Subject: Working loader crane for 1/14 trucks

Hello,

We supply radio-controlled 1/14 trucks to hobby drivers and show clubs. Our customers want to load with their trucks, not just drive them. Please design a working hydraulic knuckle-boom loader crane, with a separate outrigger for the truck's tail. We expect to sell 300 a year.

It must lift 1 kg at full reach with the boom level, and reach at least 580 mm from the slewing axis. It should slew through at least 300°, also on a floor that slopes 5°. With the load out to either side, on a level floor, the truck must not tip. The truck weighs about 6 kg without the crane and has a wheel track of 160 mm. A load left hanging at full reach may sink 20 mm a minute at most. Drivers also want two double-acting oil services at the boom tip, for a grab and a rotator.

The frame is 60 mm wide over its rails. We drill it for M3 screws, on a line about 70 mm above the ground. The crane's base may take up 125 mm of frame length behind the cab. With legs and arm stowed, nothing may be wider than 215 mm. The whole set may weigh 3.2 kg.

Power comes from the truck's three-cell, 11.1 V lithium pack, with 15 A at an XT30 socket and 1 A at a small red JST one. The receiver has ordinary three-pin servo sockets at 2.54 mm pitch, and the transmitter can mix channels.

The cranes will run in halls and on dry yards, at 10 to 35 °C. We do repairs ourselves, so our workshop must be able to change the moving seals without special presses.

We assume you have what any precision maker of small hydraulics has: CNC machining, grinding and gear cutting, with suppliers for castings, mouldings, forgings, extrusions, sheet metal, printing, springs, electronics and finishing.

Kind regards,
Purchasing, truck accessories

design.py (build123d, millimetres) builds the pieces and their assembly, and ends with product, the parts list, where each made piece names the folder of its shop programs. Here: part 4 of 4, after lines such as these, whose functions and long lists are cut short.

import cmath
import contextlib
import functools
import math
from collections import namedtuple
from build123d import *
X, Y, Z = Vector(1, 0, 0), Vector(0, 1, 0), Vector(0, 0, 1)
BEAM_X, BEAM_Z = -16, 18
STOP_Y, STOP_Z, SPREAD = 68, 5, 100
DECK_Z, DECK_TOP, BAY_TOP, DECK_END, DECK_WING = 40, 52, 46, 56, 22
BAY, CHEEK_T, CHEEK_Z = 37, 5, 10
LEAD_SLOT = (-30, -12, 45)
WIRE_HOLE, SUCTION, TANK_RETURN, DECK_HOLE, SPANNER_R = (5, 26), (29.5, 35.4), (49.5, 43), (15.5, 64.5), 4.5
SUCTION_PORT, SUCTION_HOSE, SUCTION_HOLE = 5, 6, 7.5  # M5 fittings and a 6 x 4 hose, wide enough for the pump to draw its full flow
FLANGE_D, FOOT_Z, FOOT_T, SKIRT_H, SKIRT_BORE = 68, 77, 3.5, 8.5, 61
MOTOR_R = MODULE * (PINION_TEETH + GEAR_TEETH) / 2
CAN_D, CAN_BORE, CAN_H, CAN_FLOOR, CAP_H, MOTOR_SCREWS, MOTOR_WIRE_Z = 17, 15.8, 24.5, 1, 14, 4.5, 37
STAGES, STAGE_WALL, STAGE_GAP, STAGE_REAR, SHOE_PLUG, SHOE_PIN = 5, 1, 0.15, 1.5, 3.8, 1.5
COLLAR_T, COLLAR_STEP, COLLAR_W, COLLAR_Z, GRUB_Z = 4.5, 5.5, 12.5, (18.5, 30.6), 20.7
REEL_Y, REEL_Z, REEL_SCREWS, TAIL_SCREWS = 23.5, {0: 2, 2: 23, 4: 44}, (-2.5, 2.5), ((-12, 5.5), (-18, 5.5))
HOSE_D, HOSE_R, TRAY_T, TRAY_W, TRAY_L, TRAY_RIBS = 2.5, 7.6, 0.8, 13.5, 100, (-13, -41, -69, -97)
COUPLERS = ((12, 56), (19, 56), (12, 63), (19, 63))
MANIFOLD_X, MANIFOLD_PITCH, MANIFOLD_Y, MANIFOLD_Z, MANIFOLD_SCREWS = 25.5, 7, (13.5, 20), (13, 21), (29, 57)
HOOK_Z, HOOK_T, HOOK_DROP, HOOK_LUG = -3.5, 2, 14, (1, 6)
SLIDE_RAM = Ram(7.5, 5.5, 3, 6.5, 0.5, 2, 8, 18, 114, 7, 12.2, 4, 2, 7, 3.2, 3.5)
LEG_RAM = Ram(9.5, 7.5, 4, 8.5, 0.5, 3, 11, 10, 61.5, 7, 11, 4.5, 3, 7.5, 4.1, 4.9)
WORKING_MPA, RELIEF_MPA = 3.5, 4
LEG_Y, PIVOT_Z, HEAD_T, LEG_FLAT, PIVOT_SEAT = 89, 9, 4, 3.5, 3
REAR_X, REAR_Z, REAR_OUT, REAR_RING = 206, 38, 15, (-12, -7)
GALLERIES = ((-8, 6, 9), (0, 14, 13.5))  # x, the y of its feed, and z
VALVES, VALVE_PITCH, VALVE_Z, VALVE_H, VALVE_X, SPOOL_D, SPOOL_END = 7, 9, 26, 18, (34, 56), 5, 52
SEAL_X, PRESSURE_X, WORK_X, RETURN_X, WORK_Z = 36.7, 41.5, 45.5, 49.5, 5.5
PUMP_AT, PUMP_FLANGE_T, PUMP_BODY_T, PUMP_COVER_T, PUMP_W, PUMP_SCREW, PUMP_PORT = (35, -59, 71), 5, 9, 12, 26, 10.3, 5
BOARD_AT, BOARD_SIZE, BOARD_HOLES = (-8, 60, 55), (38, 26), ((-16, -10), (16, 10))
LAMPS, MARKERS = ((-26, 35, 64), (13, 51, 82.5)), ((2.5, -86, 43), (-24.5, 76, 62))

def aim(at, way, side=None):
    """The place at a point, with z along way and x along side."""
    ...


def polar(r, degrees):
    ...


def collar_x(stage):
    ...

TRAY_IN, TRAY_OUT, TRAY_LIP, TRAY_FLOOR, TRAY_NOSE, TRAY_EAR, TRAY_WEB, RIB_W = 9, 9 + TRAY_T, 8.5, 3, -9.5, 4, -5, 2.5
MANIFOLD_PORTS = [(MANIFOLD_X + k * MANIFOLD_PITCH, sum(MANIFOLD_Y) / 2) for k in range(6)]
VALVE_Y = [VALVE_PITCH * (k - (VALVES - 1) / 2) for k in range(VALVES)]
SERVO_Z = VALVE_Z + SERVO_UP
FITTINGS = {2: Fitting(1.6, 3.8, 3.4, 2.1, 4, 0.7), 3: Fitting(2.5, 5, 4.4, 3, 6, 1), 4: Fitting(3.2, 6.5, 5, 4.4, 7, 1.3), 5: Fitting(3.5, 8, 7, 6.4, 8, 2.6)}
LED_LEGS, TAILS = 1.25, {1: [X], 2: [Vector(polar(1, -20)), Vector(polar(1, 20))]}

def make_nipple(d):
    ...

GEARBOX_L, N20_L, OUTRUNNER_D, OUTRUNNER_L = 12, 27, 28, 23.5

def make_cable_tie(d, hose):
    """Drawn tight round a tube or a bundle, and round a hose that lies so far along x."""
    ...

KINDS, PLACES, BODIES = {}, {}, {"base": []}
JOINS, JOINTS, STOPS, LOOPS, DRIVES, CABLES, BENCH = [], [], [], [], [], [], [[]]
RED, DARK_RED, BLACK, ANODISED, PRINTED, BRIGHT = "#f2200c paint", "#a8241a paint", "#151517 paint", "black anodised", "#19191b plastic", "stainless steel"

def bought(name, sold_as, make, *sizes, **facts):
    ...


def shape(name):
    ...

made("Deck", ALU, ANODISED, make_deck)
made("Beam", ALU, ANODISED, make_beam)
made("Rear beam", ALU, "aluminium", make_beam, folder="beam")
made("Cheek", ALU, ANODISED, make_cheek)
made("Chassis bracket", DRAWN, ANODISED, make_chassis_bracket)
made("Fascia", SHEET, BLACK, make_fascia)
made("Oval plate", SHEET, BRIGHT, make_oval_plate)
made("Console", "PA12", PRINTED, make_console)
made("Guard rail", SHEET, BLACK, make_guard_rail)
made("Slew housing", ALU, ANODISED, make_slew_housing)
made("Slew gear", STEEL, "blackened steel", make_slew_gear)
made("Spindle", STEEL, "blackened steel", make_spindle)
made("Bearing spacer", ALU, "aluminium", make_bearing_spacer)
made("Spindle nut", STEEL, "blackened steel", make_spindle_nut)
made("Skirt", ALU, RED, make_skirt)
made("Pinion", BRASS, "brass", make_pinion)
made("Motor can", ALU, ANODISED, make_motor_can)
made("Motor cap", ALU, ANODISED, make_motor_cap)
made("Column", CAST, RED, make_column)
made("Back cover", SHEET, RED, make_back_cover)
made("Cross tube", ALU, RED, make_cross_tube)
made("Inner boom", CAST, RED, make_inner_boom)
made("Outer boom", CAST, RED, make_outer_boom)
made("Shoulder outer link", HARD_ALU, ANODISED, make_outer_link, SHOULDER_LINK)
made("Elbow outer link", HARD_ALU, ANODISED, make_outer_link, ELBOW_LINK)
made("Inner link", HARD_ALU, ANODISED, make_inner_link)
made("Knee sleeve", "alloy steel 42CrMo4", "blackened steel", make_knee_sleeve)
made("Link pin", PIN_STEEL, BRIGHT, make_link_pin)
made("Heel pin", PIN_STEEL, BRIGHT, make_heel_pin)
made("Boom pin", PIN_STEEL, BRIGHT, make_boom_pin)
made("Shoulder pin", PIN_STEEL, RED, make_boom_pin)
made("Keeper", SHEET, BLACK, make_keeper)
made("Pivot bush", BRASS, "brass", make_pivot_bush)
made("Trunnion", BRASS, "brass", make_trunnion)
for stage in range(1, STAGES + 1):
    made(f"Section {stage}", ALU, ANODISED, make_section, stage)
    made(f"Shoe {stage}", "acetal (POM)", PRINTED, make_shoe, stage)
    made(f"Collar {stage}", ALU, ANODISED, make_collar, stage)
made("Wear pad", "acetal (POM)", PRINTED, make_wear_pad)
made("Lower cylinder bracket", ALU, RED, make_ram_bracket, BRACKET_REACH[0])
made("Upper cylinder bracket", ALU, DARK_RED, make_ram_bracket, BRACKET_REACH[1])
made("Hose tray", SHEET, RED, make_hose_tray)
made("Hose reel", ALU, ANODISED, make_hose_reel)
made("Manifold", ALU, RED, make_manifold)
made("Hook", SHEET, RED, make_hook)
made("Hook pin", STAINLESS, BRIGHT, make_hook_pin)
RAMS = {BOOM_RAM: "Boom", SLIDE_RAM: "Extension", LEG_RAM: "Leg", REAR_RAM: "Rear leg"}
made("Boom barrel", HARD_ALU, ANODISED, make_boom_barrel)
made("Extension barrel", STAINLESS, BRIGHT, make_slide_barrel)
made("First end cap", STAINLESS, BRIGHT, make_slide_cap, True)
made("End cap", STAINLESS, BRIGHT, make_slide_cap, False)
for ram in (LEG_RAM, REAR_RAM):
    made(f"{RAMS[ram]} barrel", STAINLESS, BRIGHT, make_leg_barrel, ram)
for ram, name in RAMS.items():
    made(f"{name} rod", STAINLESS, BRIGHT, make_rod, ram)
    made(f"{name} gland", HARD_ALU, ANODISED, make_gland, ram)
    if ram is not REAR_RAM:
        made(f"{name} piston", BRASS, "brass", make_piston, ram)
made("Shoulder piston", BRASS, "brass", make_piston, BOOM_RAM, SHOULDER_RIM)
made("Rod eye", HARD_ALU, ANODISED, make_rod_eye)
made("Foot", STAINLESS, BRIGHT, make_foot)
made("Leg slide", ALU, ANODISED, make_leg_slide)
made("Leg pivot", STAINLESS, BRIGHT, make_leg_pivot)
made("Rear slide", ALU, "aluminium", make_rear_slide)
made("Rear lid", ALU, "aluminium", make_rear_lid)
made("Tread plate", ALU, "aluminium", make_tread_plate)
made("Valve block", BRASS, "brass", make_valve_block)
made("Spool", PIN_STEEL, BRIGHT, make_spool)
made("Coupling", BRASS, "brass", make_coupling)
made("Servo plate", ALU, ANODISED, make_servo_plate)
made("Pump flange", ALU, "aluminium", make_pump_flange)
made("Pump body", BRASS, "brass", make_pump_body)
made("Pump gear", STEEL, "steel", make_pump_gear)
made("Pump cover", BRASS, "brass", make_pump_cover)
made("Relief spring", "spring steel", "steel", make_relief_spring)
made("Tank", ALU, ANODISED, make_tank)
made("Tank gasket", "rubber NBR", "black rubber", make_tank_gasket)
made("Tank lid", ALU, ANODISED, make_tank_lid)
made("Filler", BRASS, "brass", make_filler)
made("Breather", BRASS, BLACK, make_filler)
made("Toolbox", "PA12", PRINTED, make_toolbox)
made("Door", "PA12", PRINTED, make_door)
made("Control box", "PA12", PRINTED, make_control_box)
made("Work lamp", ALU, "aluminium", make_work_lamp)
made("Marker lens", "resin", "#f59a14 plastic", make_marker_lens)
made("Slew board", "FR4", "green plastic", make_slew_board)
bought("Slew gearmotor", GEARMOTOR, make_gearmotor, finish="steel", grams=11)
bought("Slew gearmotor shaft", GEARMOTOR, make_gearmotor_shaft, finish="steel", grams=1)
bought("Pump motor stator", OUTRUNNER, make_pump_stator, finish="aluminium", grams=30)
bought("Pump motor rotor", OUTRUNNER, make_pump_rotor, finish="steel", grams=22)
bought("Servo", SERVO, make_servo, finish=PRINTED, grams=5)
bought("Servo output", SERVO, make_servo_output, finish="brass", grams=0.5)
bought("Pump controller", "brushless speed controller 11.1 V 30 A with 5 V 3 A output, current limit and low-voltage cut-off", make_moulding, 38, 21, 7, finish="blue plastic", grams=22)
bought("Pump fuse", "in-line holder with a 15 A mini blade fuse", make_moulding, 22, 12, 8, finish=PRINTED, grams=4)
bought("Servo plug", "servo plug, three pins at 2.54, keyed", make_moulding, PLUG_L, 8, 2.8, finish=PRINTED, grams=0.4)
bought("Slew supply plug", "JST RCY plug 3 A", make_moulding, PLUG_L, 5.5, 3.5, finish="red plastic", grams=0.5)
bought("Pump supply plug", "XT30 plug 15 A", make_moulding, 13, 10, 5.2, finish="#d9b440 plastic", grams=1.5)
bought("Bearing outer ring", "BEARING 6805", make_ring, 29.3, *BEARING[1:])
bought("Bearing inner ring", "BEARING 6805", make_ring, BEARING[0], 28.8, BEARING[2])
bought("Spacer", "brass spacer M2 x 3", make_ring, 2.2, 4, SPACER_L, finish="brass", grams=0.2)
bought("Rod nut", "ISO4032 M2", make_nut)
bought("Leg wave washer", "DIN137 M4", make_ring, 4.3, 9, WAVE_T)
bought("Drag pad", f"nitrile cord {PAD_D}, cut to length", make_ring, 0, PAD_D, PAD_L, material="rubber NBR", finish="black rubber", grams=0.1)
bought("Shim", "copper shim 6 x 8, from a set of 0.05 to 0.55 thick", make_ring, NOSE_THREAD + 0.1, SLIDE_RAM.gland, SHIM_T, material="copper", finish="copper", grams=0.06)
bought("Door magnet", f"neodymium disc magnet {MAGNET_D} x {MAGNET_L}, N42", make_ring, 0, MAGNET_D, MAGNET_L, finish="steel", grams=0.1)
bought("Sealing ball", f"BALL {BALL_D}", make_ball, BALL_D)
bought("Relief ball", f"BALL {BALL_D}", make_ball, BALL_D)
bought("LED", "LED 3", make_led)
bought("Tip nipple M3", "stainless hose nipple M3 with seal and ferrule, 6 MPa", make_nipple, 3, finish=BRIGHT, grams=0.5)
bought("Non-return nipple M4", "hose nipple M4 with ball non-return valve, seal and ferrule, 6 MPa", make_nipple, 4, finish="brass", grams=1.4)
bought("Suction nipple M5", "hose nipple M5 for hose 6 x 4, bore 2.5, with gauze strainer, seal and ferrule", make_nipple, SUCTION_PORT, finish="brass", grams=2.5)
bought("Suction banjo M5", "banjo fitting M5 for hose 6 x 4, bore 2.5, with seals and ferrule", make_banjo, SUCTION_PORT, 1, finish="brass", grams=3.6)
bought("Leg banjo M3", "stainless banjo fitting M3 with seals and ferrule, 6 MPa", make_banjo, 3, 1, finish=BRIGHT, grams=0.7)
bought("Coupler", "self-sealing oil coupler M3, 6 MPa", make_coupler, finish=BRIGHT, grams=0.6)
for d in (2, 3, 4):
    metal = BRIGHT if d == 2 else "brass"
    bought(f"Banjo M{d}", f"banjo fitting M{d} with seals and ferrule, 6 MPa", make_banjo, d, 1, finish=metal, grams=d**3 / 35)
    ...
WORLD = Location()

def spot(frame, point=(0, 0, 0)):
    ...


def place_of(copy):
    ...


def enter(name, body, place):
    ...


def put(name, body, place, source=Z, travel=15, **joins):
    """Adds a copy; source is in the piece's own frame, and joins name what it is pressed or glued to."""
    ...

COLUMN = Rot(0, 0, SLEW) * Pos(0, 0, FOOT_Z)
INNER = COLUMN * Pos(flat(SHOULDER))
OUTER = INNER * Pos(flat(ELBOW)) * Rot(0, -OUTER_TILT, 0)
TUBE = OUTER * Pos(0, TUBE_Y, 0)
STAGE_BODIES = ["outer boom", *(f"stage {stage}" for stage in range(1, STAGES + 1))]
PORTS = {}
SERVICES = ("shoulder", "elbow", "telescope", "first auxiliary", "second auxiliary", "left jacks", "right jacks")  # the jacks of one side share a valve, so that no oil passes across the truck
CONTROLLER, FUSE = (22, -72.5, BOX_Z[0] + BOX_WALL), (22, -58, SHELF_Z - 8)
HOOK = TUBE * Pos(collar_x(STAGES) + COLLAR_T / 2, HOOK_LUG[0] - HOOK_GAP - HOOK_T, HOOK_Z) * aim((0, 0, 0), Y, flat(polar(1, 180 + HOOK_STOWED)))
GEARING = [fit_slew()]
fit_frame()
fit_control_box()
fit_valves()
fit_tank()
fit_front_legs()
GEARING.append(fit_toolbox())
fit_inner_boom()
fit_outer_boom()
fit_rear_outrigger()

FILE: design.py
# ---------------------------------------------------------------- hoses and leads

RUBBER, LEAD, WIRES, CHAIN_D, LEAD_D, WIRE_D = "black rubber", "#f08a1e plastic", ("red plastic", "black plastic"), 1.6, 1.8, 0.8
BODY_OF = {copy: body for body, members in BODIES.items() for copy in members}


def via(body, frame, *points):
    return [(body, spot(frame, point)) for point in points]


def tail(copy, lead, which=0):
    """The tip of a fitting's hose tail, and a point so far beyond it."""
    make, (d, *tails), _ = KINDS[copy.rsplit("-", 1)[0]]
    way, root = (Z, Vector()) if make is make_nipple else (TAILS[tails[0]][which], Z * FITTINGS[d].high / 2)
    return via(BODY_OF[copy], place_of(copy), *(root + way * (FITTINGS[d].reach + more) for more in (0, lead)))


def into(copy, lead, which=0):
    return tail(copy, lead, which)[::-1]


def lay(d, finish, *runs):
    """A cable along corners (body, point), each rounded as widely as its neighbours allow."""
    bodies, points = zip(*(corner for run in runs for corner in run))
    legs = [b - a for a, b in zip(points, points[1:])]
    turns = [0, *(math.tan(math.radians(a.get_angle(b)) / 2) + 1e-6 for a, b in zip(legs, legs[1:])), 0]
    room = [leg.length / (a + b + 1e-6) for leg, a, b in zip(legs, turns, turns[1:])]
    cuts = [0, *(turn * min(a, b, 40) for turn, a, b in zip(turns[1:], room, room[1:])), 0]
    through = []
    for k, leg in enumerate(legs):
        way = leg.normalized()
        start, end = [bodies[k], points[k] + way * cuts[k], way], [bodies[k + 1], points[k + 1] - way * cuts[k + 1], way]
        through += [start, end] if (end[1] - start[1]).length > 1 else [start if k == 0 else end]
    CABLES.append({"d": d, "finish": finish, "through": through})


def lay_boom_hoses():
    """Ten hoses rise through the spindle: two for each boom cylinder, and six for the manifold."""
    valves = [port for service in SERVICES[:5] for port in PORTS[service]]
    feeds = []
    for k, port in enumerate(valves):
        x, y, lane = 0.5 + 3 * (k % 2), 2.7 * (k // 2 - 2), VALVE_Y[k // 2] + VALVE_PITCH / 2 * (1 - k % 2)
        drop = tail(port, 4) if k % 2 == 0 else tail(port, 1)[:1]
        feeds.append(drop + via("base", WORLD, (VALVE_X[1] + 2.2, lane, 6), (30, 0.8 * lane, 6), (x, y, 6), (x, y, DECK_Z - 2)) + via("column", Pos(0, 0, FOOT_Z), (x, y, 16)))
    for feed, port in zip(feeds, PORTS["shoulder cylinder"]):
        lay(HOSE_D, RUBBER, feed, into(port, 12))
    order = (PORTS["manifold in"][k] for k in (0, 5, 1, 2, 3, 4))
    for k, (feed, y) in enumerate(zip(feeds[2:], (8.9, 6.4, -8.9, -6.4, -3.8, -1.3, 1.3, 3.8))):
        rise = feed + via("column", COLUMN, (-23, y, 38), (-31, y, 100), (-29.5, y, 116))
        if k == 0:
            lay(HOSE_D, RUBBER, rise, via("inner boom", INNER, (-6, y, 0), (-11.5, y, 18)), tail(PORTS["elbow cylinder"][0], 0)[:1])
            continue
        rise += via("inner boom", INNER, (-6.5, y, 0), (y**2 / 16 - 17, y, 14), (-12, y, 32))
        if k == 1:
            lay(HOSE_D, RUBBER, rise, into(PORTS["elbow cylinder"][1], 22))
            continue
        port, y = next(order), y + 2.5
        x = spot(OUTER.inverse(), spot(place_of(port))).X
        reach = 72 + (x - MANIFOLD_X) * 0.8
        lay(HOSE_D, RUBBER, rise, via("inner boom", INNER, (12, y, 96), (18, y, 101.5), (21, y, 110)),
            via("outer boom", OUTER, (0, y, 10.5), (14, y, 15), (36, y, 11), (reach, y, 0), (reach + 4, y, 25), (x + 22, 7, 26)), into(port, 5))


TRAY_LANE, TRAY_PITCH = REEL_Y + TRAY_T + 1.5, 2.7


def lay_auxiliary_hoses():
    """Four hoses run through the three trays to the couplers, with a rolling loop behind each tray."""
    for k, (port, coupler) in enumerate(zip(PORTS["manifold out"][1:5], PORTS["couplers"])):
        y, (tip_y, tip_z), x = TRAY_LANE + TRAY_PITCH * k, COUPLERS[k], MANIFOLD_PORTS[k + 1][0]
        run = tail(port, 19) + via("outer boom", TUBE, (x + 8, y - 14, -14), (68, y, -13), (86, y, REEL_Z[0] - HOSE_R))
        for stage, z in REEL_Z.items():
            front, body, rest = collar_x(stage) + COLLAR_T / 2 + HOSE_R, STAGE_BODIES[stage], z + TRAY_FLOOR + TRAY_T + HOSE_D / 2 + 0.1
            rear = front - HOSE_R - TRAY_L
            if stage:
                run += via(body, TUBE, (rear - 38, y, z + 1), (rear - 16, y, z + 2), (rear - 4, y, z - HOSE_R))
            run += via(body, TUBE, (front, y, z - HOSE_R), (front, y, z + HOSE_R), (front - 22, y, z + HOSE_R), (front - 36, y, rest))
            if stage < STAGES - 1:
                run += via(body, TUBE, (rear - 5, y, rest), (rear - 24, y, z - 7))
        spread = Vector(0, 18 + 2.7 * (k % 2), 2.7 * (k // 2))
        run += via(STAGE_BODIES[-2], TUBE, (60, y, rest), spread + (40, 5, 51)) + via(STAGE_BODIES[-1], TUBE, spread + (42, 2, 78), spread + (82, 0, 82), (114, tip_y, tip_z + 1))
        lay(HOSE_D, RUBBER, run, into(coupler, 8))


def lay_extension_hoses():
    """The five cylinders share one circuit: the manifold feeds the first two, and from the second on each passes the oil on to the next through a rolling loop."""
    caps, glands = zip(*(PORTS[f"extension {stage}"] for stage in range(1, STAGES + 1)))
    (rear, front), out = PORTS["manifold ends"], PORTS["manifold out"]
    lay(2, RUBBER, tail(rear, 24), tail(caps[0], 0)[:1])
    lay(2, RUBBER, tail(front, 14), into(glands[0], 14))
    for port, end, path in ((out[0], into(caps[1], 4), [(48, 17, -10), (55, 20, 43.5), (42, 10, 43), (25, 0, 42.5)]), (out[5], into(glands[1], 4), [(84, 17, -10), (92, 18, 42.5), (60, 18, 42.5), (60, -0.8, 41.4)])):
        lay(2, RUBBER, tail(port, 16), via("outer boom", TUBE, *path), end)
    loops = (
        (caps, [(60, -1, 41.6), (60, 10, 41.6)], [(64, 11, 42), (64, 10.5, 55.5), (30, -2, 55)], [(70, -6.5, 56.2), (70, 5.5, 56.2)]),
        (glands, [(50, -3.5, 44), (50, 14, 41)], [(59, 15, 35), (59, 13, 55.5), (95, -2, 55)], [(60, -6.5, 54.3), (60, 5.5, 54.3)]),
    )
    for ports, *paths in loops:
        for stage, path in enumerate(paths, 1):
            lay(CHAIN_D, RUBBER, tail(ports[stage], 4, 1), via(STAGE_BODIES[stage], TUBE, *path), into(ports[stage + 1], 4))


def lay_base_hoses():
    """The oil runs from the tank to the pump, on to the valves' pressure gallery, and with the relief valve's oil through their return gallery back to the tank."""
    (inlet, relief, outlet), (suction, back) = PORTS["pump"], PORTS["tank"]
    lay(SUCTION_HOSE, RUBBER, tail(suction, 105), into(inlet, 18))
    lay(3, RUBBER, tail(outlet, 20), into(PORTS["pressure"], 19))
    lay(3, RUBBER, tail(relief, 26), into(PORTS["relief"], 20))
    lay(3, RUBBER, tail(PORTS["return"], 11), into(back, 11))
    for name, side, middle in (("left", -1, VALVE_Y[-2]), ("right", 1, VALVE_Y[-1])):
        for k, (valve, front, rear) in enumerate(zip(PORTS[f"{name} jacks"], PORTS[f"{name} leg"], PORTS[f"rear {name} feed"])):
            x, lane, z = -10.5 - 2.7 * k, middle - 4.5 + k, 13.4 - 2.7 * k
            start = tail(valve, 8 - 6 * k) + via("base", WORLD, (VALVE_X[1] + 2.2, lane, 2), (25, lane, 8), (x, 6 + side * 4, 14), (x, side * 43, 15), (x, side * 57, 15))
            slack = via("base", WORLD, (20, side * 47, 11), (70, side * 47, z), (68, side * 66, z), (26, side * 70, z), (2, side * 92, 5 - 2.7 * k))
            pivot = Pos(BEAM_X, 0, BEAM_Z) * Rot(0, 0, 90 - 90 * side) * Pos(0, LEG_Y, PIVOT_Z)
            rise = via(f"{name} leg", pivot, (7, 5, -24.5), (7, 5, 12), (6.5, 0, 26), (6.5, 0, 52)) + tail(front, 0)[:1] if k else into(front, 23.5)
            lay(HOSE_D, RUBBER, start, slack, rise)
            along = via("base", WORLD, (VALVE_X[1] + 7.6 - 2.7 * k, middle + 4.5 - k, 1.5), (150, -side * GALLERIES[k][1], 1.5))  # the truck's frame
            lay(HOSE_D, "clear", tail(valve, 8 - 6 * k, 1), along, into(rear, 25))
    for name, side in (("rear right", 1), ("rear left", -1)):  # from the block's far end, so that a rolling loop holds the slack for the spread
        for k, (feed, port) in enumerate(zip(PORTS[f"{name} block"], PORTS[f"{name} leg"])):
            x, z = REAR_X - 4 - side * (6 + 3 * k), 86 + 3 * k
            lay(HOSE_D, RUBBER, tail(feed, 51), via("base", WORLD, (x, -side * 89, z), (x, 0, 81.5)), into(port, 14 if k == 0 else 34))


Socket = namedtuple("Socket", "x y angle pitch")
SOCKETS = {"supply": Socket(14.6, -6, 90, 2.5), "motor": Socket(14.5, 2, 90, 1.5), "receiver": Socket(5, -9.5, 180, 2), "pod lamp": Socket(-8, -9.5, 180, 2),
           "top lamp": Socket(7, 9.5, 0, 2), "left marker": Socket(-1, 9.5, 0, 2), "right marker": Socket(-9, 9.5, 0, 2)}
PLUGS = ((-124, 22, 176), (-146, 74, 165), (-144, 84, 160), (-148, 96, 155), (-144, 105, 150), (-141, 114, 148), (-140, 125, 145), (-134, 133, 142), (-112, 124, 125))
LEAD_TIE = Vector(-52, 23, 26)


def pin(socket, k):
    """A pin of a socket on the slew board; the red wire goes to the first."""
    x, y, angle, pitch = SOCKETS[socket]
    return Vector(BOARD_AT) + Vector(x, y, 1.6) + Vector(polar(pitch * (k - 0.5), angle))


def plug(name, x, y, angle):
    place = Pos(x, y, 0) * Rot(0, 0, angle)
    put(name, "base", place)
    return place


def lay_leads():
    down, wire_x, wire_z = Vector(*DECK_HOLE, 0), *WIRE_HOLE
    controller = Pos(CONTROLLER)

    def from_board(socket, k, shift):
        """Up from a pin, down through the deck and in through the cheek."""
        return via("base", WORLD, pin(socket, k), pin(socket, k) + Z * 13, *(Vector(at) + shift for at in (down + Z * 70, down + Z * 27, (wire_x, 55, wire_z), (wire_x, 33, wire_z))))

    starts = [via("base", WORLD, (19, y, SERVO_Z + 10), (11.5, y, 43.3)) for y in VALVE_Y]
    starts = [via("base", controller, (0, 7, 4), (-7, 7, 4)) + via("base", WORLD, (15, -50, 25), (2, -50, wire_z), (wire_x - 1, -28.6, wire_z)), *starts,
              from_board("receiver", 0, -X) + via("base", WORLD, (wire_x + 1.5, 20, wire_z), (wire_x + 3, 8, 43.3))]
    for k, (start, (x, y, angle)) in enumerate(zip(starts, PLUGS)):
        lane, knot = LEAD_SLOT[0] + 1.4 + 1.9 * k, LEAD_TIE + Vector(1.7, 0.6, 0) * (k // 3 - 1) + Z * 1.8 * (k % 3 - 1)
        end = plug("Servo plug", x, y, angle)
        floor = spot(end, (-32, 0, 2 + 2 * (k % 3)))
        lay(LEAD_D, LEAD, start, via("base", WORLD, (5, lane, 42.5), (-42, lane, 42.5), knot + (6, -17, 6), knot + (-5, 14, -5), floor), via("base", end, (-9, 0, 1.4), (0, 0, 1.4)))
    pump, slew = plug("Pump supply plug", -140, 150, 142), plug("Slew supply plug", -88, 143, 150)
    for k, finish in enumerate(WIRES):
        side, shift = 2 * k - 1, Vector(1, 0, 1) * (k - 0.5)
        start = via("base", controller, (0, 2.2 * side, 4), (-9, 2.2 * side, 4))
        if k == 0:
            lay(2, finish, start, via("base", Pos(FUSE), (-9, -3, 4), (0, -3, 4)))
            start = via("base", Pos(FUSE), (0, 3, 4), (-7.5, 3, 4))
        lay(2, finish, start, via("base", WORLD, (14.5, -54 + side, 29.5 - 2 * side), (1.5, -54 + side, 29.5 - 2 * side), (1, -53 + side, 11), (-18 + side, -50, 15), (-18 + side, 52, 15),
            (-40, 58 + side, 3), (-85, 92 + 2 * side, 2)), via("base", pump, (-25, 2 * side, 2.6), (0, 2.5 * side, 2.6)))
        lay(1.2, finish, from_board("supply", k, Y * 1.5 * side + X)[:4], via("base", WORLD, (8, 64 + side, 12), (-30, 66 + side, 12), (-48, 100 + 3 * side, 5)), via("base", slew, (-18, side, 2), (0, 1.2 * side, 2)))
        lay(WIRE_D, finish, from_board("motor", k, shift + X), via("base", WORLD, (2 + k, 7.6, wire_z), (2 + k, 7.6, DECK_Z - 2)), via("column", Pos(0, 0, FOOT_Z), (2 + k, 7.6, 20)),
            via("column", COLUMN, (side / 2, -5, MOTOR_WIRE_Z), (side / 2, -21, MOTOR_WIRE_Z), (4 * side, -MOTOR_R, MOTOR_WIRE_Z + 0.5), (4 * side, -MOTOR_R, FOOT_T + CAN_FLOOR + N20_L + 1.5)))
        ways = (
            ("pod lamp", [(-14, 50, 73.8), (-14, 41, 73.8)]),
            ("top lamp", [(LAMPS[1][0] - 12, LAMPS[1][1] + 6, 76), (LAMPS[1][0] - 12, LAMPS[1][1] + 6, 88)]),
            ("right marker", [(-20, 62, 68)]),
        )
        for number, (socket, way) in enumerate(ways, 1):
            lay(WIRE_D, finish, via("base", WORLD, pin(socket, k), pin(socket, k) + Z * 12, *(Vector(at) + X * side / 2 for at in way)), led_leg(number, side))
        lay(WIRE_D, finish, from_board("left marker", k, shift + Z * 2), via("base", WORLD, Vector(wire_x + 1.5, -10, wire_z + 2) + shift, Vector(wire_x - 1, -47, wire_z + 2) + shift, (2.5 + side, -62, MARKERS[0][2])), led_leg(4, side))
    for k in range(3):
        x, y = PUMP_AT[0] - 5 + 1.9 * k, CONTROLLER[1] - 6 + 2 * k
        lay(1.8, "black plastic", via("base", WORLD, (x, PUMP_AT[1] - OUTRUNNER_D / 2, PUMP_AT[2]), (x, -80, PUMP_AT[2]), (x, -80, 38), (68, y - 2, 36), (68, y, 22), (CONTROLLER[0] + 38, y, 22)))


def led_leg(number, side):
    return via("base", place_of(f"LED-{number}"), (side * LED_LEGS, 0, -8), (side * LED_LEGS, 0, -4))


def tie(d, hose, body, place, round_what=None):
    name = bought(f"Cable tie {d}", "cable tie 2.2 wide", make_cable_tie, d, hose, finish=PRINTED, material="PA6", grams=0.1)
    BENCH[-1].append({"put": [enter(name, body, place)], "in_place": "tied"})
    JOINS.extend([BODIES[body][-1], other, "tie"] for other in [round_what] if other)


def tie_up():
    for number, name in enumerate(("right", "left"), 1):
        for z in (27, 47):
            tie(LEG_RAM.outer, 6.5, f"{name} leg", place_of(f"Leg barrel-{number}") * Pos(0, 0, z), f"Leg barrel-{number}")
    for stage, z in ((2, 80), (4, 42)):
        barrel = next(copy for copy in BODIES[STAGE_BODIES[stage - 1]] if copy.startswith("Extension barrel"))
        tie(SLIDE_RAM.outer, 5, STAGE_BODIES[stage - 1], place_of(barrel) * Pos(0, 0, z), barrel)
    tie(HOSE_D + 0.4, 3 * TRAY_PITCH, STAGE_BODIES[0], TUBE * aim((80, TRAY_LANE, REEL_Z[0] - 10), (12, 0, 5), Y))
    for stage in list(REEL_Z)[:-1]:
        tie(HOSE_D + 0.4, 3 * TRAY_PITCH, STAGE_BODIES[stage], TUBE * aim((collar_x(stage) - TRAY_L - 6.5, TRAY_LANE, REEL_Z[stage] + 2.8), (19, 0, 12), Y))
    tie(7.6, 0, "base", aim(LEAD_TIE, Vector(-11, 31, -11)))
    tie(7, 0, STAGE_BODIES[-2], TUBE * aim((41.1, 22.8, 66), Vector(2, -3, 27)))


lay_boom_hoses()
lay_auxiliary_hoses()
lay_extension_hoses()
lay_base_hoses()
lay_leads()
tie_up()


EXTENSIONS = [f"extension {stage}" for stage in range(1, STAGES + 1)]


def copies(name):
    return [place * shape(name) for place in PLACES[name]]


def listed(name):
    """A piece's entry in the product, with the threads that it has."""
    entry, threads = KINDS[name][2], shape(name).threads
    return {**entry, "threads": threads} if threads else entry


def plain(value):
    if isinstance(value, dict):
        return {key: plain(item) for key, item in value.items()}
    if isinstance(value, (list, tuple, Vector)):
        return [plain(item) for item in value]
    return round(value, 5) if isinstance(value, float) else value


if __name__ == "__main__":
    assembly = Compound(children=[
        *copies("Deck"),  # Deck
        *copies("Slew housing"),  # Slew housing
        *copies("Slew gear"),  # Slew gear
        *copies("Set screw M3x12"),  # Set screw M3x12
        *copies("Cap screw M3x8"),  # Cap screw M3x8
        *copies("Bearing outer ring"),  # Bearing outer ring
        *copies("Bearing inner ring"),  # Bearing inner ring
        *copies("Column"),  # Column
        *copies("Spindle"),  # Spindle
        *copies("Pivot bush"),  # Pivot bush
        *copies("Dowel 4x14"),  # Dowel 4x14
        *copies("Motor can"),  # Motor can
        *copies("Slew gearmotor"),  # Slew gearmotor
        *copies("Slew gearmotor shaft"),  # Slew gearmotor shaft
        *copies("Cap screw M1.6x4"),  # Cap screw M1.6x4
        *copies("Pinion"),  # Pinion
        *copies("Skirt"),  # Skirt
        *copies("Cap screw M1.6x6"),  # Cap screw M1.6x6
        *copies("Bearing spacer"),  # Bearing spacer
        *copies("Spindle nut"),  # Spindle nut
        *copies("Motor cap"),  # Motor cap
        *copies("Grommet 3x5.5"),  # Grommet 3x5.5
        *copies("Beam"),  # Beam
        *copies("Cap screw M2.5x12"),  # Cap screw M2.5x12
        *copies("Cheek"),  # Cheek
        *copies("Grommet 9x5"),  # Grommet 9x5
        *copies("Grommet 7.5x5"),  # Grommet 7.5x5
        *copies("Chassis bracket"),  # Chassis bracket
        *copies("Cap screw M2.5x6"),  # Cap screw M2.5x6
        *copies("Cap screw M2.5x14"),  # Cap screw M2.5x14
        *copies("Fascia"),  # Fascia
        *copies("Pan screw M2x4"),  # Pan screw M2x4
        *copies("Oval plate"),  # Oval plate
        *copies("Pan screw M1.6x3"),  # Pan screw M1.6x3
        *copies("Console"),  # Console
        *copies("Pan screw M2x5"),  # Pan screw M2x5
        *copies("Guard rail"),  # Guard rail
        *copies("Grommet 7x12"),  # Grommet 7x12
        *copies("Spacer"),  # Spacer
        *copies("Slew board"),  # Slew board
        *copies("Cap screw M2x8"),  # Cap screw M2x8
        *copies("Control box"),  # Control box
        *copies("Work lamp"),  # Work lamp
        *copies("LED"),  # LED
        *copies("Marker lens"),  # Marker lens
        *copies("Cap screw M2x6"),  # Cap screw M2x6
        *copies("Valve block"),  # Valve block
        *copies("Sealing ball"),  # Sealing ball
        *copies("Set screw M4x4"),  # Set screw M4x4
        *copies("Spool"),  # Spool
        *copies("O-ring 3.2x1"),  # O-ring 3.2x1
        *copies("Servo plate"),  # Servo plate
        *copies("Cap screw M2x16"),  # Cap screw M2x16
        *copies("Servo"),  # Servo
        *copies("Servo output"),  # Servo output
        *copies("Coupling"),  # Coupling
        *copies("Set screw M2x2"),  # Set screw M2x2
        *copies("Cap screw M1.6x3"),  # Cap screw M1.6x3
        *copies("Cap screw M2.5x8"),  # Cap screw M2.5x8
        *copies("Non-return nipple M4"),  # Non-return nipple M4
        *copies("Nipple M4"),  # Nipple M4
        *copies("Banjo M4"),  # Banjo M4
        *copies("Banjo M3"),  # Banjo M3
        *copies("Twin banjo M3"),  # Twin banjo M3
        *copies("Tank"),  # Tank
        *copies("Tank gasket"),  # Tank gasket
        *copies("Tank lid"),  # Tank lid
        *copies("Pan screw M2x6"),  # Pan screw M2x6
        *copies("Filler"),  # Filler
        *copies("Breather"),  # Breather
        *copies("Suction nipple M5"),  # Suction nipple M5
        *copies("Cap screw M3x20"),  # Cap screw M3x20
        *copies("Leg slide"),  # Leg slide
        *copies("Drag pad"),  # Drag pad
        *copies("Cap screw M2x4"),  # Cap screw M2x4
        *copies("Leg barrel"),  # Leg barrel
        *copies("Leg rod"),  # Leg rod
        *copies("Leg piston"),  # Leg piston
        *copies("O-ring 5.7x1"),  # O-ring 5.7x1
        *copies("Leg gland"),  # Leg gland
        *copies("O-ring 4x1"),  # O-ring 4x1
        *copies("Foot"),  # Foot
        *copies("Leg banjo M3"),  # Leg banjo M3
        *copies("Leg wave washer"),  # Leg wave washer
        *copies("Leg pivot"),  # Leg pivot
        *copies("Cap screw M2x10"),  # Cap screw M2x10
        *copies("Toolbox"),  # Toolbox
        *copies("Pump flange"),  # Pump flange
        *copies("Dowel 2x14"),  # Dowel 2x14
        *copies("Pump motor stator"),  # Pump motor stator
        *copies("Pump motor rotor"),  # Pump motor rotor
        *copies("Cap screw M3x5"),  # Cap screw M3x5
        *copies("O-ring 3x1"),  # O-ring 3x1
        *copies("Pump body"),  # Pump body
        *copies("Pump gear"),  # Pump gear
        *copies("Pump cover"),  # Pump cover
        *copies("O-ring 20x1"),  # O-ring 20x1
        *copies("Relief ball"),  # Relief ball
        *copies("Relief spring"),  # Relief spring
        *copies("Cap screw M2.5x25"),  # Cap screw M2.5x25
        *copies("Suction banjo M5"),  # Suction banjo M5
        *copies("Cap screw M3x6"),  # Cap screw M3x6
        *copies("Pump controller"),  # Pump controller
        *copies("Pump fuse"),  # Pump fuse
        *copies("Door magnet"),  # Door magnet
        *copies("Door"),  # Door
        *copies("O-ring 2x1"),  # O-ring 2x1
        *copies("Dowel 2x16"),  # Dowel 2x16
        *copies("Inner boom"),  # Inner boom
        *copies("Shoulder pin"),  # Shoulder pin
        *copies("Button screw M2.5x4"),  # Button screw M2.5x4
        *copies("Cross tube"),  # Cross tube
        *copies("Boom barrel"),  # Boom barrel
        *copies("Boom rod"),  # Boom rod
        *copies("Shoulder piston"),  # Shoulder piston
        *copies("O-ring 14x1"),  # O-ring 14x1
        *copies("Boom gland"),  # Boom gland
        *copies("O-ring 6x1"),  # O-ring 6x1
        *copies("Rod eye"),  # Rod eye
        *copies("Trunnion"),  # Trunnion
        *copies("Boom pin"),  # Boom pin
        *copies("Inner link"),  # Inner link
        *copies("Knee sleeve"),  # Knee sleeve
        *copies("Shoulder outer link"),  # Shoulder outer link
        *copies("Link pin"),  # Link pin
        *copies("Keeper"),  # Keeper
        *copies("Back cover"),  # Back cover
        *copies("Outer boom"),  # Outer boom
        *copies("Manifold"),  # Manifold
        *copies("Nipple M3"),  # Nipple M3
        *copies("Wear pad"),  # Wear pad
        *copies("Section 1"),  # Section 1
        *copies("Shoe 1"),  # Shoe 1
        *copies("Dowel 1.5x4"),  # Dowel 1.5x4
        *copies("Collar 1"),  # Collar 1
        *copies("Set screw M2x3"),  # Set screw M2x3
        *copies("Extension barrel"),  # Extension barrel
        *copies("Extension rod"),  # Extension rod
        *copies("Extension piston"),  # Extension piston
        *copies("O-ring 3.7x1"),  # O-ring 3.7x1
        *copies("Extension gland"),  # Extension gland
        *copies("End cap"),  # End cap
        *copies("Shim"),  # Shim
        *copies("Twin banjo M2"),  # Twin banjo M2
        *copies("Lower cylinder bracket"),  # Lower cylinder bracket
        *copies("First end cap"),  # First end cap
        *copies("Banjo M2"),  # Banjo M2
        *copies("Pan screw M2x8"),  # Pan screw M2x8
        *copies("Rod nut"),  # Rod nut
        *copies("Section 2"),  # Section 2
        *copies("Shoe 2"),  # Shoe 2
        *copies("Collar 2"),  # Collar 2
        *copies("Section 3"),  # Section 3
        *copies("Shoe 3"),  # Shoe 3
        *copies("Collar 3"),  # Collar 3
        *copies("Section 4"),  # Section 4
        *copies("Shoe 4"),  # Shoe 4
        *copies("Collar 4"),  # Collar 4
        *copies("Section 5"),  # Section 5
        *copies("Shoe 5"),  # Shoe 5
        *copies("Collar 5"),  # Collar 5
        *copies("Upper cylinder bracket"),  # Upper cylinder bracket
        *copies("Hose tray"),  # Hose tray
        *copies("Hose reel"),  # Hose reel
        *copies("Tip nipple M3"),  # Tip nipple M3
        *copies("Coupler"),  # Coupler
        *copies("Hook pin"),  # Hook pin
        *copies("Hook"),  # Hook
        *copies("Boom piston"),  # Boom piston
        *copies("Elbow outer link"),  # Elbow outer link
        *copies("Heel pin"),  # Heel pin
        *copies("Rear beam"),  # Rear beam
        *copies("Rear lid"),  # Rear lid
        *copies("Tread plate"),  # Tread plate
        *copies("Rear slide"),  # Rear slide
        *copies("Rear leg barrel"),  # Rear leg barrel
        *copies("Rear leg rod"),  # Rear leg rod
        *copies("Rear leg gland"),  # Rear leg gland
        *copies("Set screw M2.5x3"),  # Set screw M2.5x3
        *copies("Servo plug"),  # Servo plug
        *copies("Pump supply plug"),  # Pump supply plug
        *copies("Slew supply plug"),  # Slew supply plug
        *copies("Cable tie 9.5"),  # Cable tie 9.5
        *copies("Cable tie 7.5"),  # Cable tie 7.5
        *copies("Cable tie 2.9"),  # Cable tie 2.9
        *copies("Cable tie 7.6"),  # Cable tie 7.6
        *copies("Cable tie 7"),  # Cable tie 7
    ])

    product = plain({
        "name": "Hydraulic loader crane for 1/14 trucks",
        "yearly": 300,
        "part_of": "1/14 radio-controlled truck",
        "stands": False,
        "mounted": ["Chassis bracket-1", "Chassis bracket-2", "Rear lid-1"],
        "pieces": {name: listed(name) for name in PLACES},
        "bodies": BODIES,
        "joins": JOINS,
        "joints": JOINTS,
        "stops": STOPS,
        "loops": LOOPS,
        "couples": GEARING,
        # Oil shut in by the centred valves holds the cylinders, and its gearbox's friction the slew.
        "drives": DRIVES,
        "tools": [{"on": "Hook-1", "at": spot(HOOK, (HOOK_DROP + 2, 0, HOOK_T / 2)), "payload_kg": 1}],  # at full level reach, 680 from the shoulder: 8.2 N m at the shoulder, 6.6 at the elbow
        # 11.1 V from the truck's pack, 15 A, by the XT30 plug, 2 mm leads and a 15 A fuse: pump controller, and from it three phase leads to the pump motor.
        # The radio mixes the pump's throttle from the sticks, so that it stands while all valves are centred.
        # 11.1 V, 1 A, by the JST plug and a 1.1 A fuse: slew board, whose bridge feeds the slew motor, limited to 0.3 A, by two wires through the spindle, and whose resistors feed four LEDs.
        # 5 V, 3 A, from the pump controller through the truck's receiver: seven servos, each by a three-core lead with its signal; the slew board takes only signal and ground.
        # There are no brakes, encoders or sensors; without a signal both controllers stop, and the receiver centres the valves.
        "cables": CABLES,
        "order": BENCH[0],
        "show": [
            {"move": {"right spread": SPREAD, "left spread": SPREAD, "rear right spread": 60, "rear left spread": 60, "pump": 720}, "seconds": 0.8},
            {"move": {"slew": -60, "shoulder": 45, "elbow": -25, "hook": 75, "shoulder valve": 45, "elbow valve": -45, "pump": 1440}, "seconds": 1.3},
            {"move": {**{name: 80 for name in EXTENSIONS}, "shoulder valve": 0, "elbow valve": 0, "telescope valve": 60, "pump": 2160}, "seconds": 1.3},
            {"move": {"slew": 110, "shoulder": 20, "elbow": 0, "telescope valve": 0, "shoulder valve": -45, "elbow valve": 45, "pump": 2880}, "seconds": 1.5},
            {"move": {**{name: 0 for name in EXTENSIONS}, "slew": 0, "shoulder": 10, "elbow": 60, "hook": 20, "shoulder valve": 0, "telescope valve": -60, "pump": 3600}, "seconds": 1.4},
        ],
        "spec": {
            "grams": 2600,
            "volts": 11.1,
            "loads": [{"in": "Tank-1", "bar": 0.2}, {"in": "Tank lid-1", "bar": 0.2}, *({"in": f"{name} barrel-1", "bar": 10 * RELIEF_MPA} for name in RAMS.values())],
            "flows": [{"of": "hydraulic oil", "bar": 10 * RELIEF_MPA, "in": (PRESSURE_X, 1 - BAY, VALVE_Z), "out": (VALVE_X[1] - 3, VALVE_Y[0], VALVE_Z + WORK_Z),
                       "open": {"shoulder valve": 60}, "shut": {"shoulder valve": 0}, "bore": 0.7}],
        },
    })
